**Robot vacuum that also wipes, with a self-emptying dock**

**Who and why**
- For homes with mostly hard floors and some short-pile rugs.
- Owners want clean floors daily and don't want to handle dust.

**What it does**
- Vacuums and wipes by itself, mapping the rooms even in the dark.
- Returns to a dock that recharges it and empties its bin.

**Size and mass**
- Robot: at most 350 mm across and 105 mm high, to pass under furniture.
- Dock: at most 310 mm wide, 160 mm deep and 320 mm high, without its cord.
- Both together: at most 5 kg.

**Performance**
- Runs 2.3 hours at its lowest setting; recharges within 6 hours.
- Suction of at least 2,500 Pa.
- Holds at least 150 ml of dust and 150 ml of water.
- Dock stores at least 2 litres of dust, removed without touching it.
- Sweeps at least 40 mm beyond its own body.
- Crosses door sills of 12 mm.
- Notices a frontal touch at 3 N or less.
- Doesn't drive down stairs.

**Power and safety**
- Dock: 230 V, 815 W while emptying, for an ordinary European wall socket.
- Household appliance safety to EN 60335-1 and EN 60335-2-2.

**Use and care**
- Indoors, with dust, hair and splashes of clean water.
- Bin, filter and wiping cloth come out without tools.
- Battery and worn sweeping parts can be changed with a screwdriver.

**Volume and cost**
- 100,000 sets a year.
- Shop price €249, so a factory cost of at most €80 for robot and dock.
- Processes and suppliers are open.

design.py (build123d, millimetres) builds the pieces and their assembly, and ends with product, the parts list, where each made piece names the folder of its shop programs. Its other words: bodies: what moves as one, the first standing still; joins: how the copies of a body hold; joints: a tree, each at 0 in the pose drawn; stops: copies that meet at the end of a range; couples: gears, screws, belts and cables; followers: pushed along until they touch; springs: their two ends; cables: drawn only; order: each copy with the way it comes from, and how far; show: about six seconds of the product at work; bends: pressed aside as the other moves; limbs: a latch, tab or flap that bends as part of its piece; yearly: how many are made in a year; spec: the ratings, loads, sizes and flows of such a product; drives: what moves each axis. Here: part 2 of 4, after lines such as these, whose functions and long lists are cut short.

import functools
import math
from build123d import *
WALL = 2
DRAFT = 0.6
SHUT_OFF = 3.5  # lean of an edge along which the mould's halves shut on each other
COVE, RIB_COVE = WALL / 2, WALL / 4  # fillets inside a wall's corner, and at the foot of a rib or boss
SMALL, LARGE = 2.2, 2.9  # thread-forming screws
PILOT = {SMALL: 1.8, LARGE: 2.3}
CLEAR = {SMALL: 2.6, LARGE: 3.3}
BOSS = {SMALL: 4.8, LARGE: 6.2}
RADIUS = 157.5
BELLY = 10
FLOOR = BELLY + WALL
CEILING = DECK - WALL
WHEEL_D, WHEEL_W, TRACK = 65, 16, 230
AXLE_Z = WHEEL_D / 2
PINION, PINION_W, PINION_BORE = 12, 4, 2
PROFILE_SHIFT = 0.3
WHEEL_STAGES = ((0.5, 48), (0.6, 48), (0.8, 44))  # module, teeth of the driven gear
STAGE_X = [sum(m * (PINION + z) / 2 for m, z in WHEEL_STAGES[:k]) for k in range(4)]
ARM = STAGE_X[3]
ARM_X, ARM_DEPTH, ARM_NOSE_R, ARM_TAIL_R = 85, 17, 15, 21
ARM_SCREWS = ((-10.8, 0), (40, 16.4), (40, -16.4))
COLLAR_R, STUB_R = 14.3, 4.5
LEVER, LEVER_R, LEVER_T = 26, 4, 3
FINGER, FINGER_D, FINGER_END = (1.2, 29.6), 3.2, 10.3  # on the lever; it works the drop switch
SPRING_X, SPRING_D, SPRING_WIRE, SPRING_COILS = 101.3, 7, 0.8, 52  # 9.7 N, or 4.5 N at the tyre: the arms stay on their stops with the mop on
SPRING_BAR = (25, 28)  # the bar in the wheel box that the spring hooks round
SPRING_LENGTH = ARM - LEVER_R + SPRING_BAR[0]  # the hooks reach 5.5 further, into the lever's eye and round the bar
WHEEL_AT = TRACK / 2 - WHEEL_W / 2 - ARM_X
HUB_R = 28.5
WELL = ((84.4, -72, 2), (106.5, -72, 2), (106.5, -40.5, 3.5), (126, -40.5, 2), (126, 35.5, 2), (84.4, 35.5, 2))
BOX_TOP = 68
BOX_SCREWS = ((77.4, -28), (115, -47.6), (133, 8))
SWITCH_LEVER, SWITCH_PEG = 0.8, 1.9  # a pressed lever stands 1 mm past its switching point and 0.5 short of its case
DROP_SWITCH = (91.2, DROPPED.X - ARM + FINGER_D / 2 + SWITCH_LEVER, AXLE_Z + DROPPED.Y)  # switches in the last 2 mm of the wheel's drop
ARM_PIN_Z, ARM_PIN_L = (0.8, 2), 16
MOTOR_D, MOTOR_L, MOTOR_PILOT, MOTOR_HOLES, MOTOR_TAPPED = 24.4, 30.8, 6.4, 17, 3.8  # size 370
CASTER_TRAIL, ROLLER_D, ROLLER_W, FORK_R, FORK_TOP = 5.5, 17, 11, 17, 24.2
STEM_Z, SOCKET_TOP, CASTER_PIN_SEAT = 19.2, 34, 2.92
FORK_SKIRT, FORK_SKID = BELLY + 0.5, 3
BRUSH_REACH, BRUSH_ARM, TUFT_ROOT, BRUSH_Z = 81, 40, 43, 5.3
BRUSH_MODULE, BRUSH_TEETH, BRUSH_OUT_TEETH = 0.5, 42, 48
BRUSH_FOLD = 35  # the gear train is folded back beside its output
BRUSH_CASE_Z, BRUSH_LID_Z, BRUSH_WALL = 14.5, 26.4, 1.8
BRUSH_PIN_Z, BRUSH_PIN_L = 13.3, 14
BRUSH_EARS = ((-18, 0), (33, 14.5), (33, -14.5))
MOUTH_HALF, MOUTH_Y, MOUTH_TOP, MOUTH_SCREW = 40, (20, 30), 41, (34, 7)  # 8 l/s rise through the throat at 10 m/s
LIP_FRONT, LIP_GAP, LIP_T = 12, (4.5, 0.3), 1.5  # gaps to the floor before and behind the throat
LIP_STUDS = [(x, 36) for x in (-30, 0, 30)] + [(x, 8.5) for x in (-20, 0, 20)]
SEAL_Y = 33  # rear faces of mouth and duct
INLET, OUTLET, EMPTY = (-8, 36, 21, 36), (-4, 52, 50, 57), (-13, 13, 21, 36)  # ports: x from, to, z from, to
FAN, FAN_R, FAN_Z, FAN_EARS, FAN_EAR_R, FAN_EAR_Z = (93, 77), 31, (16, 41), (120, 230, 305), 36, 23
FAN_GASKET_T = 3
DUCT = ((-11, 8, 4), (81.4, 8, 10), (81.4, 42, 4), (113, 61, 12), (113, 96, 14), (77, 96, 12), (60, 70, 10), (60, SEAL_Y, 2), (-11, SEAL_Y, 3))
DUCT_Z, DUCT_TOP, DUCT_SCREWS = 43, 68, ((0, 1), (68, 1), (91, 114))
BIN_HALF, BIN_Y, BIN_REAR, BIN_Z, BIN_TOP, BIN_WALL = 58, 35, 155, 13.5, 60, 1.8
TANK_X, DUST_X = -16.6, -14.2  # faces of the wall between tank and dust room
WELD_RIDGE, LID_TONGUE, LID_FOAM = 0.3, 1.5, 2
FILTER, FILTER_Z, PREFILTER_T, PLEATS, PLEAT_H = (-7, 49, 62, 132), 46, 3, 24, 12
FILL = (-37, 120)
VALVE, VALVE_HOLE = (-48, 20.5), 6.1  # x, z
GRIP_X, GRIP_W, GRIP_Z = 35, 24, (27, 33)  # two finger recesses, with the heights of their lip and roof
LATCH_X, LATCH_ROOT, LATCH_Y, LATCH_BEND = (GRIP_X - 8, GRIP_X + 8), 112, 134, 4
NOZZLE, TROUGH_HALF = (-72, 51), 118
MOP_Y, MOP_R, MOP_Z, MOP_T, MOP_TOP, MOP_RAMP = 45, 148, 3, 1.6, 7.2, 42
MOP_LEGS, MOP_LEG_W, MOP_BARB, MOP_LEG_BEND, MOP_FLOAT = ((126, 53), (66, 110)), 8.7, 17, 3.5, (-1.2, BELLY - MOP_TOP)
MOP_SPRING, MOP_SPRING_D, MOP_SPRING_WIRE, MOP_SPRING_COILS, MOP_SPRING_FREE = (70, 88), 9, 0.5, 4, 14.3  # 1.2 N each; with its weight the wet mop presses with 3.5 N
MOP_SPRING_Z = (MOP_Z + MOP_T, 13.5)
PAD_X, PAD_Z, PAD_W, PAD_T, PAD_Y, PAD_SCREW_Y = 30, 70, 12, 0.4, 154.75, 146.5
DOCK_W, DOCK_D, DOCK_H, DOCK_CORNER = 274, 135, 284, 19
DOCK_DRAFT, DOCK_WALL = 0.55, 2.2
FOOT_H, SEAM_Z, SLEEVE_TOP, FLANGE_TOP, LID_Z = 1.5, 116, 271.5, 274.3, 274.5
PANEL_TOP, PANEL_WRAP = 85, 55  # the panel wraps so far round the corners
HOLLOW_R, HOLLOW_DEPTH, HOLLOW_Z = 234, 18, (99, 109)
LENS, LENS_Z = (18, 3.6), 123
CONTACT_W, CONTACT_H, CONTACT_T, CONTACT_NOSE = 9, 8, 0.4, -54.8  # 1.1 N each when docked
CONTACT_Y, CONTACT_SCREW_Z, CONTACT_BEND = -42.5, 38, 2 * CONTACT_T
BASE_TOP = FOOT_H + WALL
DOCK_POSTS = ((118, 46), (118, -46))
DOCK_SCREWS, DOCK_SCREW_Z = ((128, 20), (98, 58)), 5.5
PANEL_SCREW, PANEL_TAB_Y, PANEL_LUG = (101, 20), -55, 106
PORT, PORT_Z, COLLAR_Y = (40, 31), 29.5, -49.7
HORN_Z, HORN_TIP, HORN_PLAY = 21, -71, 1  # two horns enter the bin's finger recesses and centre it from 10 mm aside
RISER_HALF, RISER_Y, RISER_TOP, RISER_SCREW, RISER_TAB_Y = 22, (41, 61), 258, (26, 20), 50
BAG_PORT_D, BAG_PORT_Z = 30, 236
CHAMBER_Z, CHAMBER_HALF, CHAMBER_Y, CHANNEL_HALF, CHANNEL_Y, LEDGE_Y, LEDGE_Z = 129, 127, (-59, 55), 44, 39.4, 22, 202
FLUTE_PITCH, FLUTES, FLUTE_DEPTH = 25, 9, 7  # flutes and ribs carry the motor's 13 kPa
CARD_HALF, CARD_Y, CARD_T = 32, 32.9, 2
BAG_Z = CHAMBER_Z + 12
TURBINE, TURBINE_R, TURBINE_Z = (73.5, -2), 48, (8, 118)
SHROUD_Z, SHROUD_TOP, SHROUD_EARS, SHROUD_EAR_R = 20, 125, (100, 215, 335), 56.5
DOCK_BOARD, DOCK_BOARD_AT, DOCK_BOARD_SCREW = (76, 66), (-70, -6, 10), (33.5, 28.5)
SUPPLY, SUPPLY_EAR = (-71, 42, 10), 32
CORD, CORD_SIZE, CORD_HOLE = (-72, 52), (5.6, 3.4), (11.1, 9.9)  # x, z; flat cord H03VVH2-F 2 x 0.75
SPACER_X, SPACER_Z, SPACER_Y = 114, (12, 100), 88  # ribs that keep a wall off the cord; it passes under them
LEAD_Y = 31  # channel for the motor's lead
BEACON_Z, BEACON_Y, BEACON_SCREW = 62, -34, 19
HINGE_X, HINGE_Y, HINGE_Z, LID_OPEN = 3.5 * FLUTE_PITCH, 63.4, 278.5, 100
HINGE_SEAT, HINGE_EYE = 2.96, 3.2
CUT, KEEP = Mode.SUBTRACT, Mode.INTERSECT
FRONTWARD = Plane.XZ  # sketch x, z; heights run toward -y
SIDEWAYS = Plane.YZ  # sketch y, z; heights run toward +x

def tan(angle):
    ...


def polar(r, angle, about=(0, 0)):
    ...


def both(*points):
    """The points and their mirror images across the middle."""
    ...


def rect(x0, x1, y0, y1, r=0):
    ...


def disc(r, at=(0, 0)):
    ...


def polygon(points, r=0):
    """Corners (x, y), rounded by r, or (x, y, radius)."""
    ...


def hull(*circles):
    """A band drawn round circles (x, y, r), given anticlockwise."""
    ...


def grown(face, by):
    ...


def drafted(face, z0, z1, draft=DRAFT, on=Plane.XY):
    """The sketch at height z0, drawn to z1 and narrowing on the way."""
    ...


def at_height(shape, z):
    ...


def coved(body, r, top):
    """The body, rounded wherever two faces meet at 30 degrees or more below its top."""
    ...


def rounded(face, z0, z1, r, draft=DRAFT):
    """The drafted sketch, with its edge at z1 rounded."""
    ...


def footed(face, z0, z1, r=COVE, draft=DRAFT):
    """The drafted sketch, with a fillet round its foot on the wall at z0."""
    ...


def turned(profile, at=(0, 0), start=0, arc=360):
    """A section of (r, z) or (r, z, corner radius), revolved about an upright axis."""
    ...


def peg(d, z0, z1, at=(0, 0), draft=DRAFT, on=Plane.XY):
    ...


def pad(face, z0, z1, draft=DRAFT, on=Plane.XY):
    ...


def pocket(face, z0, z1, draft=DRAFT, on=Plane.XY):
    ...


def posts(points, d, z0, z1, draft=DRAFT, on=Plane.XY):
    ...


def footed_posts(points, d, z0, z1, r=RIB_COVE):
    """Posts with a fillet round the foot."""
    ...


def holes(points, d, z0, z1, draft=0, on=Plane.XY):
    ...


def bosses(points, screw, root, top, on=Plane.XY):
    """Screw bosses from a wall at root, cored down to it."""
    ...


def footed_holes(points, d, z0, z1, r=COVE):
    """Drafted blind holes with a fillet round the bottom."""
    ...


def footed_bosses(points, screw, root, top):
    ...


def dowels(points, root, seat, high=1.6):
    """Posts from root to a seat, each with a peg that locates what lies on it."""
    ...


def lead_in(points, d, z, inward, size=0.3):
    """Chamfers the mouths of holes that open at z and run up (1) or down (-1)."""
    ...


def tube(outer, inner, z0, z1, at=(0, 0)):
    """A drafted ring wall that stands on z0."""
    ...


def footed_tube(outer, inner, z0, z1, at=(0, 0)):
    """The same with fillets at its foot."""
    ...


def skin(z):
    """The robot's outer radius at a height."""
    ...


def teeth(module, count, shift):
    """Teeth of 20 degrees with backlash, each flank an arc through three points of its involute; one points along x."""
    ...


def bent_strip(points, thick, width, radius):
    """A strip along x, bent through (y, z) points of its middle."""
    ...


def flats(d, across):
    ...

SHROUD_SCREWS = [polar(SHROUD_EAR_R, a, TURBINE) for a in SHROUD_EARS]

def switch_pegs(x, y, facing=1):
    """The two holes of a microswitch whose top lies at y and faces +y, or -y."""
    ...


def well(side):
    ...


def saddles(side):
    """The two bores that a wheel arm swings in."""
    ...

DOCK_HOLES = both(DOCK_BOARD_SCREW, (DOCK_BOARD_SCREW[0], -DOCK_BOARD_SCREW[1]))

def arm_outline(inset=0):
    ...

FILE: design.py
def make_left_arm_case():
    pins = [(x, 0) for x in STAGE_X[1:3]]
    with BuildPart() as case:
        pad(arm_outline(), ARM_DEPTH, 0)
        pad(hull((0, 13.5, LEVER_R), (0, LEVER, LEVER_R)), ARM_DEPTH, ARM_DEPTH - LEVER_T, 0)
        pad(hull((0, LEVER, LEVER_R - 0.4), (*FINGER, FINGER_D / 2 + 0.4)), ARM_DEPTH, ARM_DEPTH - LEVER_T, 0)
        posts([FINGER], FINGER_D + 0.06, ARM_DEPTH - LEVER_T, FINGER_END)
        add(rounded(arm_outline(1.8), ARM_DEPTH, WALL, 0.9), mode=CUT)
        bore = MOTOR_D / 2 + 0.2  # the collar's fillet clears the rounded edge of the motor's can
        add(turned([(bore, 0, 0.9), (bore - 1, 0), (bore - 1, 1), (COLLAR_R, 1), (COLLAR_R, 0), (COLLAR_R - 0.06, -5), (bore + 0.06, -5)]))
        posts(ARM_SCREWS, 5, WALL, ARM_DEPTH)
        holes(ARM_SCREWS, PILOT[SMALL], ARM_DEPTH, 9, DRAFT)
        holes(ARM_SCREWS, 2.6, -1, 9, DRAFT)
        posts(pins[:1], 4.8, WALL, 2.8)
        posts(pins[1:], 4.8, WALL, 6.6)
        for pin, z in zip(pins, ARM_PIN_Z):
            holes([pin], 1.97, z, 7)
        lead_in(pins[:1], 1.97, 2.8, -1)
        lead_in(pins[1:], 1.97, 6.6, -1)
        footed_posts([(ARM, 0)], 11.4, WALL, 10.6)
        holes([(ARM, 0)], 8.4, 10.6, 6.5, DRAFT)  # holds the output gear on its axis, and backs its web while the axle is pressed in
        holes([(ARM, 0)], 7.02, 6.5, 1.5, DRAFT)
        lead_in([(ARM, 0)], 7.02, 6.5, -1)
        holes([(0, 0)], MOTOR_PILOT + 0.1, 0, WALL)
        holes([(0, MOTOR_HOLES / 2), (0, -MOTOR_HOLES / 2)], 2.8, 0, WALL)
        holes([(0, LEVER)], 3, 0, ARM_DEPTH)
    return case.part


def make_right_arm_case():
    with BuildPart() as case:
        add(mirror(make_left_arm_case(), Plane.XZ, mode=Mode.PRIVATE))
    return case.part


def make_arm_lid():
    top = ARM_DEPTH + WALL
    with BuildPart() as lid:
        pad(arm_outline(1.85), ARM_DEPTH, ARM_DEPTH - 1, 5)  # spigot that lines up the two bushes
        pocket(arm_outline(2.9), ARM_DEPTH - 1, ARM_DEPTH, 0)
        holes(ARM_SCREWS, 5.6, ARM_DEPTH - 1, ARM_DEPTH)
        pad(arm_outline(), ARM_DEPTH, top)
        add(turned([(0, top), (6.5, top), (6.45, top + 2.2), (STUB_R, top + 2.2), (STUB_R - 0.05, top + 6.5), (0, top + 6.5)]))
        add(turned([(0, ARM_DEPTH), (4.6, ARM_DEPTH), (4.5, top + 0.4), (2.7, top + 0.4), (2.6, top + 6.5), (0, top + 6.5)]), mode=CUT)
        posts([(STAGE_X[1], 0)], 4.8, ARM_DEPTH, 10.8)
        posts([(STAGE_X[2], 0)], 4.8, ARM_DEPTH, 16.6)
        for x, z in zip(STAGE_X[1:3], ARM_PIN_Z):  # blind at both ends, so that no pin can walk out
            holes([(x, 0)], 2.1, 10, z + ARM_PIN_L + 0.2)
        lead_in([(STAGE_X[1], 0)], 2.1, 10.8, 1, 0.5)
        lead_in([(STAGE_X[2], 0)], 2.1, 16.6, 1, 0.5)
        posts([(ARM, 0)], 11.6, top, top + 5)
        holes([(ARM, 0)], 8.06, top + 5, ARM_DEPTH, DRAFT)
        lead_in([(ARM, 0)], 8.06, top + 5, -1)
        add(tube(21, 18.4, top, top + 5, (ARM, 0)))  # labyrinth
        holes(ARM_SCREWS, CLEAR[SMALL], ARM_DEPTH, top)
    return lid.part


def cluster(module, count, width, pinion_module, pinion_width):
    """A gear with a pinion on its face, bored for a 2 mm pin."""
    with BuildPart() as gear:
        extrude(teeth(module, count, -PROFILE_SHIFT), width, dir=(0, 0, 1))
        pad(teeth(pinion_module, PINION, PROFILE_SHIFT), width, width + pinion_width, 0)
        web = module * (count / 2 - 4.5)
        add(turned([(4.6, 0), (web, 0), (web - 0.2, width - 1.6), (4.8, width - 1.6)]), mode=CUT)
        holes([(0, 0)], 2.1, 0, width + pinion_width)
        lead_in([(0, 0)], 2.1, 0, 1)
        lead_in([(0, 0)], 2.1, width + pinion_width, -1)
    return gear.part


def make_motor_pinion():
    with BuildPart() as pinion:
        extrude(teeth(WHEEL_STAGES[0][0], PINION, PROFILE_SHIFT), PINION_W, dir=(0, 0, 1))
        holes([(0, 0)], PINION_BORE, 0, PINION_W)
        lead_in([(0, 0)], PINION_BORE, 0, 1)
    return pinion.part


def make_first_gear():
    return cluster(*WHEEL_STAGES[0], 3, WHEEL_STAGES[1][0], 4.6)


def make_second_gear():
    return cluster(*WHEEL_STAGES[1], 3.5, WHEEL_STAGES[2][0], 6.1)


def make_output_gear():
    with BuildPart() as gear:
        pad(teeth(*WHEEL_STAGES[2], -PROFILE_SHIFT), 10.8, 15.6, 0)
        add(turned([(4, 15.6), (14, 15.6), (13.8, 12.8), (4.2, 12.8)]), mode=CUT)
        posts([(0, 0)], 8, 10.8, 7.3)  # the gate lies on this end, 0.8 clear of the inner bush
        posts([(0, 0)], 7.6, 15.6, 16.8)
        holes([(0, 0)], 3.92, 7.3, 16.8)
        lead_in([(0, 0)], 3.92, 16.8, -1, 0.4)
    return gear.part


AXLE_HEAD, AXLE_SHOULDER, AXLE_TIP = WHEEL_AT + WHEEL_W - 3, 16.8, 2


def hexagon(across):
    return polygon([polar(across / math.sqrt(3), 60 * k) for k in range(6)])


def make_axle():  # the knurl under the output gear is left smooth
    with BuildPart() as axle:
        add(turned([(0, AXLE_TIP), (1.6, AXLE_TIP), (1.98, AXLE_TIP + 0.6), (1.98, AXLE_SHOULDER), (2.48, AXLE_SHOULDER + 0.3), (2.48, AXLE_HEAD), (0, AXLE_HEAD)]))
        pad(hexagon(8), AXLE_HEAD, AXLE_HEAD + 3, 0)
    return axle.part


def rim_outline():
    """The outside of the wheel's rim, with a rib that keys the tyre."""
    mid = WHEEL_W / 2
    return [(HUB_R - 0.15, 0), (HUB_R, mid - 1), (HUB_R + 0.8, mid - 0.8), (HUB_R + 0.85, mid), (HUB_R + 0.8, mid + 0.8), (HUB_R, mid + 1), (HUB_R - 0.15, WHEEL_W)]


def make_wheel():
    web = WHEEL_W - 5
    with BuildPart() as wheel:
        add(turned([(0, 3.2), (4.3, 3.2), (4.45, web, COVE), (11.25, web, RIB_COVE), (11.4, 0), (12.6, 0), (12.75, web, RIB_COVE), (HUB_R - 2, web, COVE), (HUB_R - 1.8, 0), *rim_outline(),
                    (HUB_R - 1.9, WHEEL_W), (HUB_R - 2, web + WALL, COVE), (6.3, web + WALL, COVE), (6.2, WHEEL_W), (0, WHEEL_W)]))
        add([drafted(Rot(0, 0, 60 * k) * rect(6, HUB_R - 1.5, -0.6, 0.6), web + WALL, WHEEL_W - 0.5) for k in range(6)])
        pocket(hexagon(8.05), WHEEL_W - 3, WHEEL_W, 0)
        holes([(0, 0)], 5.1, WHEEL_W - 3, 3.2, DRAFT)  # grips the axle at its inner end; the hexagon steadies the outer
    return wheel.part


def make_tyre():
    lugs, mid, root = 22, WHEEL_W / 2, AXLE_Z - 1.5
    with BuildPart() as tyre:
        add(turned([*rim_outline(), (root - 0.15, WHEEL_W), (root, mid), (root - 0.15, 0)]))
        for end, turn in ((0, 0), (WHEEL_W, 180 / lugs)):
            lug = polygon([(root - 1, -3), (AXLE_Z - 0.08, -2.3), (AXLE_Z, 0), (AXLE_Z - 0.08, 2.3), (root - 1, 3)])
            add([Rot(0, 0, turn + 360 * k / lugs) * drafted(lug, mid, end, 1) for k in range(lugs)])
    return tyre.part


def make_wheel_spring():
    with BuildPart() as spring:
        extrude(disc(SPRING_D / 2) - disc(SPRING_D / 2 - SPRING_WIRE), SPRING_LENGTH, dir=(0, 0, 1))
    return spring.part


def spring_slot(spare=0):
    half = SPRING_D / 2 + 0.4 + spare
    return rect(SPRING_X - half, SPRING_X + half, -ARM - 4 - spare, SPRING_BAR[1] + 4 + spare, 1 + spare)


def box_hood():
    return rounded(grown(well(1), WALL), AXLE_Z, BOX_TOP, WALL + COVE)


def make_left_wheel_box():
    roof, bar = BOX_TOP - WALL, AXLE_Z + LEVER
    with BuildPart() as box:
        add(box_hood())
        for (x, y), (u, v) in zip(BOX_SCREWS, ((1, 0), (0, 1), (-1, 0))):
            pad(hull((x, y, 4), (x + 6 * u, y + 6 * v, 4.5)), AXLE_Z, AXLE_Z + WALL, 0)
        add(rounded(well(1), AXLE_Z, roof, COVE), mode=CUT)
        add(saddles(1), mode=CUT)
        add(footed(rect(WELL[0][0] - 0.2, SPRING_X - 5.5, -1, 1, 0.5), roof, AXLE_Z + ARM_TAIL_R - 0.08, RIB_COVE))  # stop of the raised arm
        x, y, z = DROP_SWITCH
        dowels(switch_pegs(x, y, -1), roof, z + 2.9, 5.3)
        holes([(x, y + 15)], 4, roof, BOX_TOP)
        # the spring is hooked through this slot once the box is screwed down; the top shell closes it
        pad(spring_slot(1.2), BOX_TOP - 1, CEILING - 0.2, 0)
        pocket(spring_slot(), roof, CEILING, 0)
        for side in (1, -1):
            pad(rect(SPRING_X + side * (SPRING_D / 2 + 0.4), SPRING_X + side * (SPRING_D / 2 + 2.2), SPRING_BAR[0] - 3, WELL[-1][1] + 0.4), roof, bar - 2)
        pad(rect(SPRING_X - 4.5, SPRING_X + 4.5, *SPRING_BAR), bar + 1.5, bar - 1.5, 0)
        holes(BOX_SCREWS, CLEAR[LARGE], AXLE_Z, AXLE_Z + WALL)
    return box.part


def make_right_wheel_box():
    with BuildPart() as box:
        add(mirror(make_left_wheel_box(), Plane.YZ, mode=Mode.PRIVATE))
    return box.part


# ======== Caster
def make_caster_fork():
    roof, low = FORK_TOP - WALL, FORK_SKIRT
    skid = polygon([(-FORK_R, low), (CASTER_TRAIL - 2, FORK_SKID, 4), (CASTER_TRAIL + 3, FORK_SKID, 3), (FORK_R, low), (FORK_R, FORK_TOP), (-FORK_R, FORK_TOP)])
    with BuildPart() as fork:
        add(turned([(0, FORK_TOP), (FORK_R - 1.8, FORK_TOP), (FORK_R - 0.3, FORK_TOP - 1.5), (FORK_R, low), (FORK_R - 1.6, low), (FORK_R - 1.9, roof - 0.5), (FORK_R - 2.4, roof), (0, roof)], start=270))
        for side in (1, -1):  # the cheeks are ramps of 20 degrees that lead a sill under the roller
            cheek = drafted(rect(side * (ROLLER_W / 2 + 0.1), side * (ROLLER_W / 2 + 2.3), -FORK_R, FORK_R), roof + 0.5, FORK_SKID)
            add(cheek & peg(2 * FORK_R - 2, FORK_SKID, FORK_TOP, draft=0) & drafted(skid, -FORK_R, FORK_R, 0, SIDEWAYS))
        posts([(0, 0)], 7.4, roof, STEM_Z)
        holes([(0, 0)], 3.92, STEM_Z, FORK_TOP)
        holes([(CASTER_TRAIL, ROLLER_D / 2)], CASTER_PIN_SEAT, -FORK_R, FORK_R, on=SIDEWAYS)
    return fork.part


def make_caster_roller():
    r, half = ROLLER_D / 2, ROLLER_W / 2
    with BuildPart() as roller:
        add(turned([(1.6, -half), (3.2, -half), (3.3, -1), (r - 2.3, -1), (r - 2.4 + 0.3, -half), (r - 0.9, -half), (r - 0.2, -half / 2), (r, 0),
                    (r - 0.2, half / 2), (r - 0.9, half), (r - 2.4 + 0.3, half), (r - 2.3, 1), (3.3, 1), (3.2, half), (1.6, half)]))
    return roller.part


STEM_GROOVE, STEM_TOP = SOCKET_TOP + 0.2, SOCKET_TOP + 2.6


def make_caster_stem():  # the knurl in the fork is left smooth
    with BuildPart() as stem:
        add(turned([(0, STEM_Z - 1.6), (3.3, STEM_Z - 1.6, 0.4), (3.3, STEM_Z), (2, STEM_Z), (2, STEM_GROOVE), (1.6, STEM_GROOVE), (1.6, STEM_GROOVE + 0.65), (2, STEM_GROOVE + 0.65),
                    (2, STEM_TOP - 0.4), (1.6, STEM_TOP), (0, STEM_TOP)]))
    return stem.part


# ======== Side brushes; their drives
BRUSH_SECOND = polar(BRUSH_MODULE * (PINION + BRUSH_OUT_TEETH) / 2, BRUSH_FOLD)
BRUSH_SPAN = BRUSH_MODULE * (PINION + BRUSH_TEETH) / 2
BRUSH_SLANT = math.degrees(math.asin(BRUSH_SECOND[1] / BRUSH_SPAN))
BRUSH_FIRST = polar(BRUSH_SPAN, -BRUSH_SLANT, BRUSH_SECOND)
BRUSH_MOTOR = (BRUSH_SECOND[0], -BRUSH_SECOND[1])
BRUSH_MOTOR_SCREWS = [polar(MOTOR_HOLES / 2, BRUSH_SLANT + turn, BRUSH_MOTOR) for turn in (90, -90)]
SHAFT_END, SHAFT_FLATS, CORE_Z, CORE_R = 6, (5.8, 4.4), 5, 4.3

def brush_outline(inset=0):
    return hull((0, 0, 14.7 - inset), *((*p, 13.3 - inset) for p in (BRUSH_MOTOR, BRUSH_FIRST, BRUSH_SECOND)))


def brush_ears(z0, z1):
    for ear in BRUSH_EARS:
        inward = (Vector(ear) + (Vector(12, 0) - Vector(ear)).normalized() * 6)
        pad(hull((*ear, 3), (inward.X, inward.Y, 4)), z0, z1, 0)
    holes(BRUSH_EARS, CLEAR[SMALL], z0, z1)


def make_brush_case():
    floor = BRUSH_CASE_Z + 1.5
    with BuildPart() as case:
        add(rounded(brush_outline(), BRUSH_LID_Z, BRUSH_CASE_Z, 2.25))
        brush_ears(BRUSH_LID_Z - BRUSH_WALL, BRUSH_LID_Z)
        add(rounded(brush_outline(1.5), BRUSH_LID_Z, floor, 0.75), mode=CUT)
        footed_posts([(0, 0)], 10, BRUSH_CASE_Z, BELLY + 0.5, 0.75)
        posts([(0, 0)], 9, floor, floor + 0.5)
        posts([BRUSH_SECOND], 4.4, floor, floor + 0.5)
        posts([BRUSH_FIRST], 4.4, floor, floor + 3.7)
        posts([BRUSH_FIRST, BRUSH_SECOND], 4.4, BRUSH_CASE_Z, BRUSH_PIN_Z - 0.9)
        holes([(0, 0)], 6.2, BELLY, floor + 1)
        holes([BRUSH_FIRST, BRUSH_SECOND], 1.96, BRUSH_PIN_Z, BRUSH_LID_Z)
    return case.part


def make_brush_lid():
    top = BRUSH_LID_Z + BRUSH_WALL
    with BuildPart() as lid:
        pad(brush_outline(), BRUSH_LID_Z, top, 0)
        brush_ears(BRUSH_LID_Z, top)
        posts([BRUSH_SECOND], 4.2, BRUSH_LID_Z, 23)
        posts([BRUSH_FIRST], 4.2, BRUSH_LID_Z, 26.2)
        posts([(0, 0)], 6, BRUSH_LID_Z, 22)
        holes([(0, 0)], 3.2, 22, top)
        holes([BRUSH_FIRST, BRUSH_SECOND], 2.1, 22, BRUSH_PIN_Z + BRUSH_PIN_L + 0.1)
        lead_in([(0, 0)], 3.2, 22, 1, 0.5)
        lead_in([BRUSH_SECOND], 2.1, 23, 1)
        lead_in([BRUSH_FIRST], 2.1, 26.2, 1)
        holes([BRUSH_MOTOR], MOTOR_PILOT + 0.1, BRUSH_LID_Z, top)
        holes(BRUSH_MOTOR_SCREWS, 2.8, BRUSH_LID_Z, top)
    return lid.part


def make_brush_gear():
    return cluster(BRUSH_MODULE, BRUSH_TEETH, 2.5, BRUSH_MODULE, 3.7)


def make_brush_shaft():
    with BuildPart() as shaft:
        pad(teeth(BRUSH_MODULE, BRUSH_OUT_TEETH, -PROFILE_SHIFT), 16.6, 19.6, 0)
        add(turned([(3.5, 19.6), (9.8, 19.6), (9.6, 18.3), (3.7, 18.3)]), mode=CUT)
        add(turned([(0, 19), (2.4, 19), (2.35, 21.8), (1.5, 21.8), (1.5, 26), (0, 26)]))
        posts([(0, 0)], 6.05, 16.6, BELLY - 0.5)
        pad(flats(*SHAFT_FLATS), BELLY - 0.5, SHAFT_END, 0)
        holes([(0, 0)], PILOT[SMALL], SHAFT_END, 20, DRAFT)
    return shaft.part


def make_felt_washer():
    with BuildPart() as washer:
        extrude(disc(6.5) - disc(3.1), 1, dir=(0, 0, 1))
    return washer.part


def make_brush_core():
    """The hard heart of a brush: the screw clamps it to the shaft, and its notched flange keys the rubber."""
    top = BELLY - 0.5
    with BuildPart() as core:
        posts([(0, 0)], 15, CORE_Z, CORE_Z + 1.2, 0)
        holes([polar(7.5, 30 + 60 * k) for k in range(6)], 3, CORE_Z, CORE_Z + 1.2)
        posts([(0, 0)], 2 * CORE_R, CORE_Z + 1.2, top)
        pocket(flats(*(size + 0.15 for size in SHAFT_FLATS)), top, SHAFT_END)
        holes([(0, 0)], CLEAR[SMALL], CORE_Z, SHAFT_END)
    return core.part


def make_brush_hub():
    top, low = BELLY - 0.5, 3.1
    with BuildPart() as hub:
        add(turned([(0, low), (6, low), (11, BRUSH_Z), (10.9, 7.6), (7.4, top), (0, top)]))  # domed, to ride up on a sill
        arm = SIDEWAYS * turned([(0, 9), (2.1, 9), (2, BRUSH_ARM), (0, BRUSH_ARM)], (0, BRUSH_Z)) - peg(2.6, BRUSH_ARM - 6, BRUSH_ARM, (0, BRUSH_Z), 0, SIDEWAYS)
        add([Rot(0, 0, 120 * k) * arm for k in range(3)])
        holes([(0, 0)], 2 * CORE_R - 1.4, low, top)
        add(make_brush_core(), mode=CUT)
    return hub.part


def make_bristle_tuft():
    """A bundle of nylon filaments that bends down to the floor and spreads there."""
    rows = ((TUFT_ROOT, BRUSH_Z, 2.8, 2.7), (TUFT_ROOT + 8, BRUSH_Z - 0.7, 3.4, 2.6), (TUFT_ROOT + 17, 2.6, 4.6, 2.4), (TUFT_ROOT + 26, 1.3, 6, 2.1), (BRUSH_REACH, 1.1, 7.4, 1.8))
    with BuildPart() as tuft:
        loft([Plane((x, 0, z), (0, 1, 0), (1, 0, 0)) * hull(((high - wide) / 2, 0, high / 2), ((wide - high) / 2, 0, high / 2)) for x, z, wide, high in rows], ruled=True)
        posts([(0, BRUSH_Z)], 2.6, BRUSH_ARM - 6, TUFT_ROOT, 0, SIDEWAYS)
    return tuft.part


# ======== Air, dust and water
def port(size, spare=0):
    x0, x1, z0, z1 = size
    return rect(x0 - spare, x1 + spare, z0 - spare, z1 + spare, 2 + spare)


def make_suction_mouth():
    def hood(inset, top, r):
        low = rect(-MOUTH_HALF - WALL + inset, MOUTH_HALF + WALL - inset, MOUTH_Y[0] - WALL + inset, SEAL_Y - inset, 3 - inset / 2)
        high = rect(INLET[0] - 8 + 1.3 * inset, MOUTH_HALF + 1.4 - inset, MOUTH_Y[0] - 1 + inset, SEAL_Y - 0.3 - inset, 3 - inset / 2)
        body = Solid.make_loft([Pos(0, 0, FLOOR) * low.outer_wire(), Pos(0, 0, top) * high.outer_wire()], ruled=True)
        return body.fillet(r, at_height(body, top))
    with BuildPart() as mouth:
        add(hood(0, MOUTH_TOP, 1.4))
        for x, y in both(MOUTH_SCREW):
            pad(hull((x, y, 4), (x, MOUTH_Y[0], 5)), FLOOR, FLOOR + WALL, 0)
        posts(both(MOUTH_SCREW), BOSS[SMALL], FLOOR, FLOOR + 6)
        add(hood(WALL, MOUTH_TOP - WALL, COVE), mode=CUT)
        holes(both(MOUTH_SCREW), PILOT[SMALL], FLOOR, FLOOR + 6)
        pocket(port(INLET), -SEAL_Y + 4, -SEAL_Y - 1, 0, FRONTWARD)
    return mouth.part


def lip_side():
    """The lip seen from the side: a ramp down to the throat, and on to the blade behind it."""
    (front, rear), (high, low) = MOUTH_Y, LIP_GAP
    side = [(LIP_FRONT, BELLY), (LIP_FRONT, BELLY - LIP_T), (front, high), (rear - 1, low), (rear + 3, low), (rear + 3, BELLY)]
    return drafted(polygon(side), -MOUTH_HALF - 3, MOUTH_HALF + 3, 0, SIDEWAYS)


def make_mouth_lip():
    """A soft nozzle that brings the suction down to the floor, and folds away from a sill."""
    (front, rear), half = MOUTH_Y, MOUTH_HALF
    with BuildPart() as lip:
        add(drafted(rect(-half - 2, half + 2, LIP_FRONT - 3, rear + LIP_T, 2), BELLY, 0, 1) & lip_side())
        pad(rect(-half - 3, half + 3, rear + 0.8, 40, 1), BELLY, BELLY - LIP_T, 0)
        pad(rect(-27, 27, 5, LIP_FRONT + 0.6, 1), BELLY, BELLY - LIP_T, 0)
        flap = polygon([(LIP_FRONT + 1, BELLY), (front + 1, LIP_GAP[0] + LIP_T), (front + 1, BELLY)])
        add(drafted(flap, -half, half, 0, SIDEWAYS) & drafted(rect(-half, half, 0, rear, 1), BELLY, 0, 1), mode=CUT)
        pocket(rect(-half, half, front, rear), BELLY, 0, 1)
        add([turned([(0, BELLY), (1.5, BELLY), (1.5, FLOOR), (1.9, FLOOR), (1.2, FLOOR + 1.2), (0, FLOOR + 1.2)], p) for p in LIP_STUDS])
    return lip.part


def frame_gasket(outer, inner, thick):
    with BuildPart() as gasket:
        extrude(outer - inner, thick, dir=(0, 0, 1))
    return gasket.part


def make_inlet_gasket():
    return frame_gasket(port(INLET, 3.5), port(INLET), 3.5)


def make_outlet_gasket():
    return frame_gasket(port(OUTLET, 3.5), port(OUTLET), 3)


def make_fan_gasket():
    return frame_gasket(disc(19), disc(15), FAN_GASKET_T)


def make_fan_duct():
    with BuildPart() as duct:
        add(rounded(polygon(DUCT), DUCT_Z + WALL, DUCT_TOP, 2.6))
        add(rounded(grown(polygon(DUCT), -1.8), DUCT_Z + WALL, DUCT_TOP - 1.8, 0.8), mode=CUT)
        pocket(port(OUTLET), -SEAL_Y + 4, -SEAL_Y - 1, 0, FRONTWARD)
    return duct.part


def make_duct_floor():
    with BuildPart() as plate:
        pad(polygon(DUCT), DUCT_Z, DUCT_Z + WALL, 0)
        for x, y in DUCT_SCREWS:
            pad(hull((x, y, 4), (x, y + (10 if y < SEAL_Y else -21), 5)), DUCT_Z, DUCT_Z + WALL, 0)
        pad(grown(polygon(DUCT), -2), DUCT_Z + WALL, DUCT_Z + WALL + 1, 0)  # tongue that locates the duct
        pocket(grown(polygon(DUCT), -2.9), DUCT_Z + WALL, DUCT_Z + WALL + 1, 0)
        holes([FAN], 30, DUCT_Z, DUCT_Z + WALL)
        holes(DUCT_SCREWS, CLEAR[SMALL], DUCT_Z, DUCT_Z + WALL)
    return plate.part


def make_fan_grommet():
    with BuildPart() as grommet:
        add(turned([(1.6, -1.5), (3.6, -1.5), (3.6, 0), (2.4, 0), (2.4, WALL), (3.2, WALL), (3.2, WALL + 1), (1.6, WALL + 1)]))
    return grommet.part


def bin_outline(inset=0, x0=-BIN_HALF, x1=BIN_HALF):
    """The bin's plan: round like the robot at the back, with a flat for the dock's collar."""
    return (rect(x0 + inset, x1 - inset, BIN_Y + inset, BIN_REAR - inset, 3 - inset / 3) & disc(skin(BIN_TOP) - inset)).face()


def bin_room(side, inset, **ends):
    """A room of the bin, rounded where its flank meets the back, and its back the flat."""
    face = bin_outline(BIN_WALL + inset, **ends)
    for r, corner in ((2.4 - inset / 3, (side * BIN_HALF, BIN_REAR - 10)), (30 - inset, (side * 25, BIN_REAR))):
        face = face.fillet_2d(r, [face.vertices().sort_by_distance(corner)[0]])
    return face


def tank_room(inset=0):
    return bin_room(-1, inset, x1=TANK_X + BIN_WALL)


def dust_room(inset=0):
    return bin_room(1, inset, x0=DUST_X - BIN_WALL)


def flap_studs(size):
    return [(size[0] + 5, size[3] + 5.3), (size[1] - 5, size[3] + 5.3)]


def bin_wall_lean(z):
    return (BIN_TOP - z) * tan(DRAFT)


def make_bin_tub():
    floor, cove = BIN_Z + BIN_WALL, BIN_WALL / 2
    grips = [(x - GRIP_W / 2, x + GRIP_W / 2) for x in (GRIP_X, -GRIP_X)]  # two fingers pull the bin by the lips of these recesses; the left one presses the latch down
    housings = [rounded(rect(x0 - BIN_WALL, x1 + BIN_WALL, LATCH_Y + 0.5 - BIN_WALL, 170, 3.3), floor, GRIP_Z[1] + BIN_WALL, BIN_WALL + cove) for x0, x1 in grips]
    ribs = [drafted(rect(x0, x1, y - 0.9, y + 0.9, 0.6), floor, FILTER_Z) for y in (55, 90, 125) for x0, x1 in ((BIN_HALF - 5, BIN_HALF), (DUST_X - 2, DUST_X + 3.2))]  # they carry the filter frame
    dust, tank = (coved(drafted(room, BIN_TOP, floor) - housings, cove, BIN_TOP) for room in (dust_room(), tank_room()))
    with BuildPart() as tub:
        add(rounded(bin_outline(), BIN_TOP, BIN_Z, BIN_WALL))
        add([coved(dust - ribs, RIB_COVE, FILTER_Z), tank], mode=CUT)
        for x0, x1 in grips:
            recess = rounded(rect(x0, x1, LATCH_Y + 0.5, 170, 1.5), BIN_Z, GRIP_Z[1], cove)
            add([recess & peg(2 * (skin(BIN_TOP) - 2), BIN_Z, GRIP_Z[1]), recess & drafted(rect(-70, 70, LATCH_Y + 4, 180), BIN_Z, GRIP_Z[0], 0)], mode=CUT)
        for x in (-50, 50):  # runners
            pad(rect(x - 0.8, x + 0.8, BIN_Y + 3, 140), BIN_Z, FLOOR)
        pad(rect(*LATCH_X, LATCH_Y - 1.8, LATCH_Y - 0.1), BIN_Z, FLOOR + 0.2, 0)  # tooth for the latch
        add([drafted(port(size), -BIN_Y + 1, -BIN_Y - 3, 0, FRONTWARD) for size in (INLET, OUTLET)], mode=CUT)
        holes(flap_studs(INLET), 2.4, -BIN_Y + 1, -BIN_Y - 3, on=FRONTWARD)
        holes([VALVE], VALVE_HOLE, -BIN_Y + 1, -BIN_Y - 3, on=FRONTWARD)
        pocket(port(EMPTY), -BIN_REAR + 3, -BIN_REAR - 1, 0, FRONTWARD)
        holes(flap_studs(EMPTY), 2.4, -BIN_REAR + 3, -BIN_REAR - 1, on=FRONTWARD)
    return tub.part


def make_tank_lid():  # drawn before its ridge melts and it sinks onto the rim
    under, top = BIN_TOP + WELD_RIDGE, BIN_TOP + BIN_WALL
    with BuildPart() as lid:
        pad(tank_room(-1.3), under, BIN_TOP, 45)  # energy director of the ultrasonic weld
        pocket(tank_room(-0.8), BIN_TOP, under, 45)
        pad(tank_room(0.1), under, BIN_TOP - 2.5)
        pocket(tank_room(1.2), BIN_TOP - 2.5, under)
        pad(bin_outline(x1=TANK_X + BIN_WALL), under, top, 0)
        posts([FILL], 17, under, BIN_TOP, 0)
        holes([FILL], 14, BIN_TOP, top)
    return lid.part


def make_bin_lid():
    top, low = BIN_TOP + BIN_WALL, BIN_TOP - LID_FOAM - 1
    with BuildPart() as lid:
        pad(dust_room(LID_TONGUE), BIN_TOP, low)
        pocket(dust_room(LID_TONGUE + 1.2), low, BIN_TOP)
        pad(bin_outline(x0=TANK_X + BIN_WALL + 0.2), BIN_TOP, top, 0)
        pad(rect(-12, 12, BIN_REAR - 4, RADIUS, 2), BIN_TOP, top, 0)  # lip for the thumb
        x0, x1, y0, y1 = FILTER
        posts([(x, y) for x in (x0 - 2, x1 + 2) for y in (y0 - 6, y1 + 4)], 2.4, BIN_TOP, FILTER_Z + 1.5)  # hold the filter frame down
        posts([(x, y) for x in (x0 + 1, x1 - 1) for y in (y0 + 12, y1 - 12)], 2.4, BIN_TOP, FILTER_FLOOR + PREFILTER_T + PLEAT_H)  # hold the fine filter's rim against the suction
    return lid.part


def make_bin_lid_seal():
    """Foam round the lid's tongue, squeezed against the tub by 0.55 of its 2.05."""
    return frame_gasket(dust_room(-0.55), dust_room(LID_TONGUE), LID_FOAM)


def make_fill_plug():
    top = BIN_TOP + BIN_WALL
    with BuildPart() as plug:
        add(turned([(0, top + 0.7), (9, top + 0.7), (9, top), (7.2, top), (7.2, BIN_TOP), (7.6, BIN_TOP), (6.6, BIN_TOP - 2), (5.4, BIN_TOP - 2), (5.4, top - 0.8), (0, top - 0.8)]))
        pad(rect(-3, 3, -14, -7, 2), top, top + 0.7, 0)
        holes([(0, 0)], 0.8, BIN_TOP, top + 1)  # lets air in as the pump draws
    return plug.part


FILTER_FLOOR = FILTER_Z - 9


def make_filter_frame():
    x0, x1, y0, y1 = FILTER
    with BuildPart() as frame:
        pad(dust_room(0.25), FILTER_Z, FILTER_Z + 1.5, 0)
        add(footed(rect(x0 - 1.5, x1 + 1.5, y0 - 1.5, y1 + 1.5, 3), FILTER_Z, FILTER_FLOOR - 1.5, 0.75))
        fillet(at_height(frame, FILTER_FLOOR - 1.5), 1.5)
        add(rounded(rect(*FILTER, 1.5), FILTER_Z + 1.5, FILTER_FLOOR, 0.75), mode=CUT)
        foot = [(y1 + 3.5, FILTER_Z + 1.5), (y1 + 3.5, FILTER_Z + 1), (y1 + 7.1, FILTER_Z + 1), (y1 + 7.1, FILTER_Z + 1.5)]
        tab = polygon([*foot, (y1 + 6.1, FILTER_Z + 1.5, 0.75), (y1 + 6, BIN_TOP - 0.5), (y1 + 4.6, BIN_TOP - 0.5), (y1 + 4.5, FILTER_Z + 1.5, 0.75)])
        add(drafted(tab, x0, x1, 0, SIDEWAYS) & drafted(rect(x0 + 16, x1 - 16, y1, y1 + 10), FILTER_Z, BIN_TOP, 8))  # pull tab
        w, h = (x1 - x0 - 4) / 3, (y1 - y0 - 4) / 4
        add([drafted(rect(x0 + 3 + i * w, x0 + 1 + (i + 1) * w, y0 + 3 + k * h, y0 + 1 + (k + 1) * h, 1), FILTER_FLOOR - 1.5, FILTER_FLOOR, 0) for i in range(3) for k in range(4)], mode=CUT)
    return frame.part


def make_filter_seal():
    """Foam on the frame's rim, squeezed against the tub by 0.6 of its 2.2."""
    return frame_gasket(dust_room(-0.45), dust_room(1.75), 2.4)


def make_prefilter():
    with BuildPart() as foam:
        extrude(grown(rect(*FILTER, 2), -0.2), PREFILTER_T, dir=(0, 0, 1))
    return foam.part


def flap(size):
    """A silicone flap that hangs on two barbed studs; its sealing face lies on z = 0."""
    x0, x1, z0, z1 = size
    with BuildPart() as part:
        pad(rect(x0 - 2.5, x1 + 2.5, z0 - 2.5, z1 + 7.6, 2), -1, 0, 0)
        add([turned([(0, 0), (1.2, 0), (1.2, BIN_WALL + 0.1), (1.6, BIN_WALL + 0.1), (1, BIN_WALL + 1.2), (0, BIN_WALL + 1.2)], p) for p in flap_studs(size)])
    return part.part


def make_inlet_flap():
    return flap(INLET)


def make_emptying_flap():
    return flap(EMPTY)


def make_water_socket():
    with BuildPart() as socket:  # one thin lip seals on the tank's valve; the hose connector is pushed into the other end
        add(turned([(1.4, 19), (4.1, 19), (4.2, 23), (3.1, 23), (3.1, 25), (4.2, 25), (4.1, 33), (3.1, 33), (2.25, 31.6), (2.25, 31.2), (2.7, 30.9), (2.6, 27), (1.4, 26.4)]))
    return socket.part


def mop_outline(inset=0):
    return (disc(MOP_R - inset) & rect(-160, 160, MOP_Y + inset, 160)).face()


def leg_taper(side, x0, x1, y, top):
    """A leg narrows upward, and so does the steel that reaches its barb through the plate."""
    return drafted(rect(side * x0, side * x1, y - MOP_LEG_W / 2, y + MOP_LEG_W / 2), MOP_Z, top, SHUT_OFF)


def make_mop_plate():
    top, flare = MOP_Z + MOP_T, (MOP_TOP - MOP_Z) * tan(MOP_RAMP)
    with BuildPart() as plate:
        pad(mop_outline(-flare), MOP_TOP, MOP_Z, MOP_RAMP)  # its rim is a ramp all round
        add(rounded(mop_outline(1.9 - flare), MOP_TOP, top, COVE, MOP_RAMP), mode=CUT)
        add([footed(rect(x - 0.5, x + 0.5, NOZZLE[1] + 8, math.sqrt(MOP_R ** 2 - x ** 2) - 3, 0.3), top, MOP_TOP - 0.2, RIB_COVE) for x in (-100, -50, 0, 50, 100)])
        trough = rect(-TROUGH_HALF, TROUGH_HALF, NOZZLE[1] - 3.5, NOZZLE[1] + 3.5, 3)
        add(footed(trough, top, MOP_TOP, RIB_COVE))
        add(rounded(grown(trough, -1.2), MOP_TOP, top, RIB_COVE), mode=CUT)
        for x in range(-112, 113, 32):  # the holes grow with their distance from the nozzle
            holes([(x, NOZZLE[1])], round(1.2 + abs(x - NOZZLE[0]) / 200, 1), MOP_Z, top)
        bore = MOP_SPRING_D - 2 * MOP_SPRING_WIRE
        add([tube(bore + 0.1, bore - 2.4, top, top + 1.4, at) for at in both(MOP_SPRING)])  # spigots that grip the springs' end coils
        for side, (x, y) in ((side, leg) for side in (1, -1) for leg in MOP_LEGS):
            z = MOP_BARB  # the legs slide in the chassis; ramps of 45 degrees let go at 7 N each
            hook = [(x, MOP_Z), (x + 1.35, MOP_Z), (x + 1.5, z - 0.15), (x + 2.3, z + 0.65), (x + 2.3, z + 0.95), (x + 1.2, z + 3), (x + 0.18, z + 3)]
            add(leg_taper(side, x + 0.2, x + 3.2, y, top), mode=CUT)
            add(drafted(polygon([(side * u, z) for u, z in hook]), -y - 5, -y + 5, 0, FRONTWARD) & leg_taper(side, x - 2, x + 5, y, z + 3))
    return plate.part


def make_mop_spring():
    return frame_gasket(disc(MOP_SPRING_D / 2), disc(MOP_SPRING_D / 2 - MOP_SPRING_WIRE), MOP_SPRING_Z[1] - MOP_SPRING_Z[0])


def make_mop_cloth():
    with BuildPart() as cloth:
        extrude(mop_outline(), MOP_Z, dir=(0, 0, 1))
    return cloth.part


# ======== Dock
def dock_outline(inset=0, z=SEAM_Z):
    inset += abs(z - SEAM_Z) * tan(DOCK_DRAFT)
    return rect(-DOCK_W / 2 + inset, DOCK_W / 2 - inset, -DOCK_D / 2 + inset, DOCK_D / 2 - inset, DOCK_CORNER - inset)


HOLLOW_AT = (0, -DOCK_D / 2 + HOLLOW_DEPTH - HOLLOW_R)


def hollow(inset=0):
    """The room in the dock's front that the robot backs into."""
    r, (low, high) = HOLLOW_R + inset, HOLLOW_Z
    return turned([(0, 0), (r + low * tan(DOCK_DRAFT), 0), (r, low + 0.8 * inset, 5 + inset), (r - HOLLOW_DEPTH - 8, high + 4 + 0.8 * inset), (0, high + 4 + 0.8 * inset)], HOLLOW_AT, 270)


@functools.cache
def lower_body(inset=0):
    return drafted(dock_outline(inset), SEAM_Z, FOOT_H, DOCK_DRAFT) - hollow(inset)


def dock_front_y(x, z, inset=0):
    """The face of the hollow."""
    return HOLLOW_AT[1] + math.sqrt((HOLLOW_R + inset + (HOLLOW_Z[0] - z) * tan(DOCK_DRAFT)) ** 2 - x ** 2)


def dock_rear_y(z, inset=0):
    return DOCK_D / 2 - inset - abs(z - SEAM_Z) * tan(DOCK_DRAFT)


def panel_outline():
    """The plan of the opening for the black panel; its sides run square through the corners."""
    corner = (DOCK_W / 2 - DOCK_CORNER, DOCK_CORNER - DOCK_D / 2)
    half = [(DOCK_W / 2, -80), polar(30, PANEL_WRAP - 90, corner), polar(-10, PANEL_WRAP - 90, corner)]
    return polygon(half + [(-x, y) for x, y in half[::-1]])


def cord_hole():
    """Hole of a strain relief bushing, with two flats."""
    return Pos(*CORD) * flats(*CORD_HOLE)


def make_dock_lower_shell():
    seat = DOCK_SCREW_Z + WALL
    with BuildPart() as shell:
        add(lower_body())
        add(lower_body(DOCK_WALL), mode=CUT)
        pocket(dock_outline(1.05), SEAM_Z, SEAM_Z - 2.5)  # rebate for the upper shell
        pocket(grown(panel_outline(), 0.2), FOOT_H, PANEL_TOP)
        for x, y in both(*DOCK_SCREWS):  # bosses, exhaust slots and cord hole
            wall = (math.copysign(DOCK_W / 2 - 2.9, x), y) if abs(x) > 120 else (x, DOCK_D / 2 - 2.9)
            pad(hull((x, y, BOSS[LARGE] / 2), (*wall, 1.1)), seat, seat + 10)
        holes(both(*DOCK_SCREWS), PILOT[LARGE], seat, seat + 10)
        add([drafted(rect(x0, x0 + 34, z, z + 2.5, 1), -60, -70, 0, FRONTWARD) for x0 in (36, 76) for z in range(26, 70, 6)], mode=CUT)
        pocket(rect(CORD[0] - 8, CORD[0] + 8, CORD[1] - 8, CORD[1] + 8, 2), -dock_rear_y(CORD[1], 0.7), -70, 0, FRONTWARD)
        pocket(cord_hole(), -60, -70, 0, FRONTWARD)
        for x in (SPACER_X, -SPACER_X):  # drawn backward, like the exhaust slots
            pad(rect(x - 1.1, x + 1.1, *SPACER_Z, 0.6), -dock_rear_y(SPACER_Z[0], 0.5), -SPACER_Y, on=FRONTWARD)
    return shell.part


def lens_outline(spare=0):
    r = LENS[1] / 2
    return hull((-LENS[0] / 2 + r, 0, r + spare), (LENS[0] / 2 - r, 0, r + spare))


def make_dock_upper_shell():
    foot = SEAM_Z + 0.6
    with BuildPart() as shell:
        pad(dock_outline(0, foot), foot, SLEEVE_TOP, DOCK_DRAFT)
        pad(dock_outline(1.15), foot, SEAM_Z - 2.5)
        pocket(dock_outline(DOCK_WALL - 0.03), SEAM_Z - 2.5, SLEEVE_TOP, DOCK_DRAFT)
        pocket(Pos(0, LENS_Z) * lens_outline(), 60, 70, 0, FRONTWARD)
    return shell.part


def make_indicator_lens():
    with BuildPart() as lens:
        pad(lens_outline(-0.06), 0, DOCK_WALL + 0.1, 0)
        pad(lens_outline(1.6), 0, -1.2, 0)
    return lens.part


def port_outline(spare=0):
    return rect(-PORT[0] / 2 - spare, PORT[0] / 2 + spare, PORT_Z - PORT[1] / 2 - spare, PORT_Z + PORT[1] / 2 + spare, 5 + spare)


def make_dock_panel():
    with BuildPart() as panel:
        add(lower_body())
        add(lower_body(DOCK_WALL), mode=CUT)
        add(drafted(panel_outline(), FOOT_H, PANEL_TOP - 0.2), mode=KEEP)
        add([drafted(rect(x - CONTACT_W / 2 - 0.3, x + CONTACT_W / 2 + 0.3, PAD_Z - CONTACT_H / 2 - 0.5, PAD_Z + CONTACT_H / 2 + 2.2), 40, 60, 0, FRONTWARD) for x in (PAD_X, -PAD_X)], mode=CUT)
        pocket(port_outline(2.5), 40, 60, 0, FRONTWARD)  # emptying port, horns, bosses and lugs
        for x in (GRIP_X, -GRIP_X):
            root = dock_front_y(GRIP_X, HORN_Z, 0.4)
            taper = lambda mid, half, tip_half, tip: [(mid + way * u, y) for way in (1, -1) for u, y in ((half, root + 4), (half - 0.1, root - 3), (tip_half, tip))[::way]]
            for wide, high, tip_wide, tip_high, tip in ((GRIP_W / 2 - HORN_PLAY, 0.9, 1.5, 0.6, HORN_TIP), (0.9, 4.5, 0.6, 1.5, HORN_TIP + 2)):
                plan, side = polygon(taper(x, wide, tip_wide, tip)), polygon([p[::-1] for p in taper(HORN_Z, high, tip_high, tip)])
                add((drafted(plan, 0, PANEL_TOP, 0) & drafted(side, -DOCK_W, DOCK_W, 0, SIDEWAYS)) - lower_body(1))
        bosses(both(PANEL_SCREW), LARGE, dock_rear_y(PANEL_SCREW[1], DOCK_WALL) + 0.6, -PANEL_TAB_Y, FRONTWARD)
        bosses(both((PAD_X, CONTACT_SCREW_Z)), SMALL, -dock_front_y(PAD_X, CONTACT_SCREW_Z, 1.2), -CONTACT_Y, FRONTWARD)
        bosses(both((BEACON_SCREW, BEACON_Z)), SMALL, -dock_front_y(BEACON_SCREW, BEACON_Z, 1.4), -BEACON_Y, FRONTWARD)
        back = dock_rear_y(PANEL_TOP, DOCK_WALL)
        for x, z in both((PANEL_LUG, PANEL_TOP)):
            pad(rect(x - 6, x + 6, z - 4, z - 0.4), back + 0.5, back - 1.6, 0, FRONTWARD)
            pad(rect(x - 6, x + 6, z - 1, z + 3), back - 0.1, back - 1.6, 0, FRONTWARD)
    return panel.part


def make_dock_contact():
    y, half = CONTACT_Y + CONTACT_T / 2, CONTACT_H / 2 - CONTACT_T / 2
    nose = CONTACT_NOSE + CONTACT_T / 2
    with BuildPart() as contact:
        add(bent_strip([(y, CONTACT_SCREW_Z - 4.5), (y, PAD_Z - half), (nose, PAD_Z - half), (nose, PAD_Z + half), (nose + 7, PAD_Z + half)], CONTACT_T, CONTACT_W, CONTACT_BEND))
        holes([(0, CONTACT_SCREW_Z)], CLEAR[SMALL], -y - 1, -y + 1, on=FRONTWARD)
    return contact.part


def make_port_collar():
    with BuildPart() as collar:
        pad(port_outline(2.55), 40, -COLLAR_Y, 0, FRONTWARD)
        pocket(port_outline(0), 40, 47, 0, FRONTWARD)
        pocket(port_outline(-0.8), 47, -COLLAR_Y, 0, FRONTWARD)
    return collar.part


def make_collar_seal():  # the docked bin squeezes it by 1.4 mm with 4 N
    x, z = PORT[0] / 2 - 0.8, PORT[1] / 2 - 0.8
    return frame_gasket(port_outline(2.5), rect(-x, x, PORT_Z - z + 1.7, PORT_Z + z, 4), 5)


def slotted_tab(x, y, z):
    """An upright tab on the base with a slot for a level screw."""
    pad(rect(x - 5.5, x + 5.5, y, y + 2.2), BASE_TOP, z + 4, 0.5)
    pocket(hull((x, z, 1.65), (x, z + 10, 1.8)), -y + 1, -y - 3, 0, FRONTWARD)


BOARD_POSTS = [(DOCK_BOARD_AT[0] + x, DOCK_BOARD_AT[1] + y) for x, y in DOCK_HOLES]
SUPPLY_SCREWS = [(SUPPLY[0] + side * SUPPLY_EAR, SUPPLY[1]) for side in (1, -1)]


def make_dock_base():
    with BuildPart() as base:
        outline = (dock_outline(DOCK_WALL + 0.3, FOOT_H) - disc(HOLLOW_R + DOCK_WALL + 1.3, HOLLOW_AT)).face()
        pad(outline, FOOT_H, BASE_TOP + 3)
        add(rounded(grown(outline, -1.6), BASE_TOP + 3, BASE_TOP, 0.8), mode=CUT)
        footed_posts(both(*DOCK_POSTS), 16, BASE_TOP, SEAM_Z, COVE)
        footed_holes(both(*DOCK_POSTS), 12, FOOT_H, SEAM_Z - WALL)
        holes(both(*DOCK_POSTS), CLEAR[LARGE], SEAM_Z - WALL, SEAM_Z)
        posts(both(*DOCK_SCREWS), 9.6, BASE_TOP, DOCK_SCREW_Z + WALL)
        holes(both(*DOCK_SCREWS), 6.4, FOOT_H, DOCK_SCREW_Z, DRAFT)
        holes(both(*DOCK_SCREWS), CLEAR[LARGE], DOCK_SCREW_Z, DOCK_SCREW_Z + WALL)
        add(footed_tube(39.6, 36, BASE_TOP, 13, TURBINE))
        footed_bosses(SHROUD_SCREWS, LARGE, BASE_TOP, SHROUD_Z)
        bosses(BOARD_POSTS + SUPPLY_SCREWS, SMALL, BASE_TOP, DOCK_BOARD_AT[2])
        for side in (1, -1):  # channel that keeps the motor's lead from the low-voltage wires
            pad(rect(-100, 20, LEAD_Y + side * (CORD_SIZE[0] / 2 + 0.1), LEAD_Y + side * (CORD_SIZE[0] / 2 + 1.4)), BASE_TOP, BASE_TOP + 5)
        for x, z in both(PANEL_SCREW):
            slotted_tab(x, PANEL_TAB_Y - 0.14, z)
        for x, z in both(RISER_SCREW):
            slotted_tab(x + math.copysign(2.5, x), RISER_TAB_Y - 2.06, z)
    return base.part


RISER_BOSSES = both((RISER_SCREW[0] + 2.5, RISER_SCREW[1]))


def riser_outline(inset=0):
    return rect(-RISER_HALF - 1 + inset, RISER_HALF + 1 - inset, PORT_Z - 18.5 + inset, RISER_TOP - inset, 8 - inset)

def make_riser():
    front, rear = RISER_Y
    with BuildPart() as riser:
        add(FRONTWARD * rounded(riser_outline(), -rear, -front, 1.5))
        pad(port_outline(0.8), -front, 47, 0.52, FRONTWARD)
        for x, z in RISER_BOSSES:
            pad(hull((x, z, BOSS[LARGE] / 2), (math.copysign(RISER_HALF + 0.5, x), z, 1.2)), -rear, -RISER_TAB_Y, on=FRONTWARD)
        add(FRONTWARD * rounded(riser_outline(WALL), -rear, -front - WALL, COVE), mode=CUT)
        pocket(port_outline(-1.2), -front - WALL, 47, 0.52, FRONTWARD)
        holes([(0, BAG_PORT_Z)], BAG_PORT_D, -front, -front - WALL, on=FRONTWARD)
        holes(RISER_BOSSES, PILOT[LARGE], -rear, -RISER_TAB_Y, on=FRONTWARD)
    return riser.part


def make_riser_cover():
    rear = RISER_Y[1]
    with BuildPart() as cover:
        pad(riser_outline(), -rear, -rear - WALL, 0, FRONTWARD)
        pad(riser_outline(WALL + 0.1), -rear, -rear + 1.5, 0, FRONTWARD)
        pocket(riser_outline(WALL + 1.2), -rear, -rear + 1.5, 0, FRONTWARD)
    return cover.part


def make_riser_gasket():
    return frame_gasket(disc(BAG_PORT_D / 2 + 5), disc(BAG_PORT_D / 2), 3)


def make_bag_gasket():  # between the bag's card and the chamber's wall
    return frame_gasket(disc(BAG_PORT_D / 2 + 4), disc(BAG_PORT_D / 2), 3)


RIB_X = [FLUTE_PITCH * (k - FLUTES / 2) for k in range(FLUTES + 1)]  # between the flutes


def chamber_outline(inset):
    """The bag chamber's plan: fluted at the front and the sides, with a channel behind it for the riser."""
    x, (y0, y1), c = CHAMBER_HALF, CHAMBER_Y, CHANNEL_HALF
    flute = ((-8, 0, 5), (-4, FLUTE_DEPTH, 1.5), (4, FLUTE_DEPTH, 1.5), (8, 0, 5))
    front = [(rib + FLUTE_PITCH / 2 + u, y0 + v, r) for rib in RIB_X[:-1] for u, v, r in flute]
    side = [(x, y0, 12), *((x - v, (y0 + y1) / 2 + u, r) for u, v, r in flute), (x, y1, 12), (c, y1, 5), (c, LEDGE_Y, 2)]
    return grown(polygon(front + side + [(-u, v, r) for u, v, r in side[::-1]]), -inset)


def chamber_body(wall, top):
    """The chamber's outside, or its room within a wall: a tub that steps back over a ledge to the face with the bag's port."""
    inset, r = wall - (top - SLEEVE_TOP) * tan(DOCK_DRAFT), COVE + WALL - wall
    tub = rounded(chamber_outline(inset), top, CHAMBER_Z + wall, r, DOCK_DRAFT)
    step = rounded(rect(-CHANNEL_HALF - 15, CHANNEL_HALF + 15, 0, CHANNEL_Y - inset), top, LEDGE_Z - WALL + wall, r, DOCK_DRAFT)
    return coved(tub + step, COVE + wall, top)


BAG_SWITCH = (-22.6, CARD_Y - SWITCH_LEVER, LEDGE_Z + 6.4)  # upright, so that the card runs down along its lever


def make_bag_chamber():
    floor = CHAMBER_Z + WALL
    with BuildPart() as chamber:
        pad(dock_outline(0, SLEEVE_TOP), SLEEVE_TOP, FLANGE_TOP, 0)
        add(chamber_body(0, SLEEVE_TOP))
        fillet(chamber.faces().filter_by(Plane.XY).filter_by_position(Axis.Z, SLEEVE_TOP - 0.1, SLEEVE_TOP + 0.1)[0].inner_wires()[0].edges(), COVE)
        add(drafted(dock_outline(DOCK_WALL + 0.1, SLEEVE_TOP), SLEEVE_TOP, SLEEVE_TOP - 3) - rounded(dock_outline(DOCK_WALL + 1.6, SLEEVE_TOP), SLEEVE_TOP - 3, SLEEVE_TOP, RIB_COVE))
        add(chamber_body(WALL, FLANGE_TOP), mode=CUT)
        for side in (1, -1):  # rails for the bag's card
            rail = [(CARD_HALF - 4, CARD_Y - 2.4), (CARD_HALF + 2.4, CARD_Y - 2.4), (CARD_HALF + 2.4, CHANNEL_Y - 1.5), (CARD_HALF + 0.2, CHANNEL_Y - 1.5), (CARD_HALF + 0.2, CARD_Y - 0.1), (CARD_HALF - 4, CARD_Y - 0.1)]
            pad(polygon([(side * x, y) for x, y in rail]), LEDGE_Z, LEDGE_Z + 56, DOCK_DRAFT)
        for side in (1, -1):  # cradle of the bag switch
            x, y, z = BAG_SWITCH
            cheek = [(2.95, -0.5), (4.45, -0.5), (4.45, -8.1), (1.1, -8.1), (1.1, -6.65), (2.95, -6.65)]
            pad(polygon([(x + 2.9 + side * u, y + v) for u, v in cheek]), LEDGE_Z, z + 5)
        holes([(-9, 26)], 3, LEDGE_Z - WALL, LEDGE_Z)  # closed round the switch's leads with hot melt
        for x in (x for x in RIB_X if abs(x - TURBINE[0]) > 32):  # stiffen the floor, and keep the bag off the motor's filter
            add(footed(rect(x - 0.7, x + 0.7, CHAMBER_Y[0] + 2.6, (LEDGE_Y if abs(x) < CHANNEL_HALF else CHAMBER_Y[1]) - 2.6, 0.3), floor, BAG_Z, RIB_COVE))
        holes([(0, BAG_PORT_Z)], BAG_PORT_D, -CHANNEL_Y + 3, -CHANNEL_Y - 1, on=FRONTWARD)
        add(footed_tube(59.4, 56, floor, floor + 5, TURBINE))
        add([drafted(rect(TURBINE[0] - half, TURBINE[0] + half, TURBINE[1] + 6 * k - 2, TURBINE[1] + 6 * k + 2, 1.5), CHAMBER_Z, floor, 0) for k, half in zip(range(-2, 3), (14, 18, 19, 18, 14))], mode=CUT)
        footed_bosses(both(*DOCK_POSTS), LARGE, CHAMBER_Z, SEAM_Z)
        knuckle = polygon([(HINGE_Y - 3, FLANGE_TOP), (HINGE_Y + 2.3, FLANGE_TOP), (HINGE_Y + 2.3, HINGE_Z), (HINGE_Y - 3, HINGE_Z)]) + disc(3.1, (HINGE_Y, HINGE_Z))
        add([drafted(knuckle.face(), x + side * 2.2, x + side * 5, 0, SIDEWAYS) for x in (HINGE_X, -HINGE_X) for side in (1, -1)])
        holes([(HINGE_Y, HINGE_Z)], HINGE_SEAT, -HINGE_X - 6, HINGE_X + 6, on=SIDEWAYS)
    return chamber.part
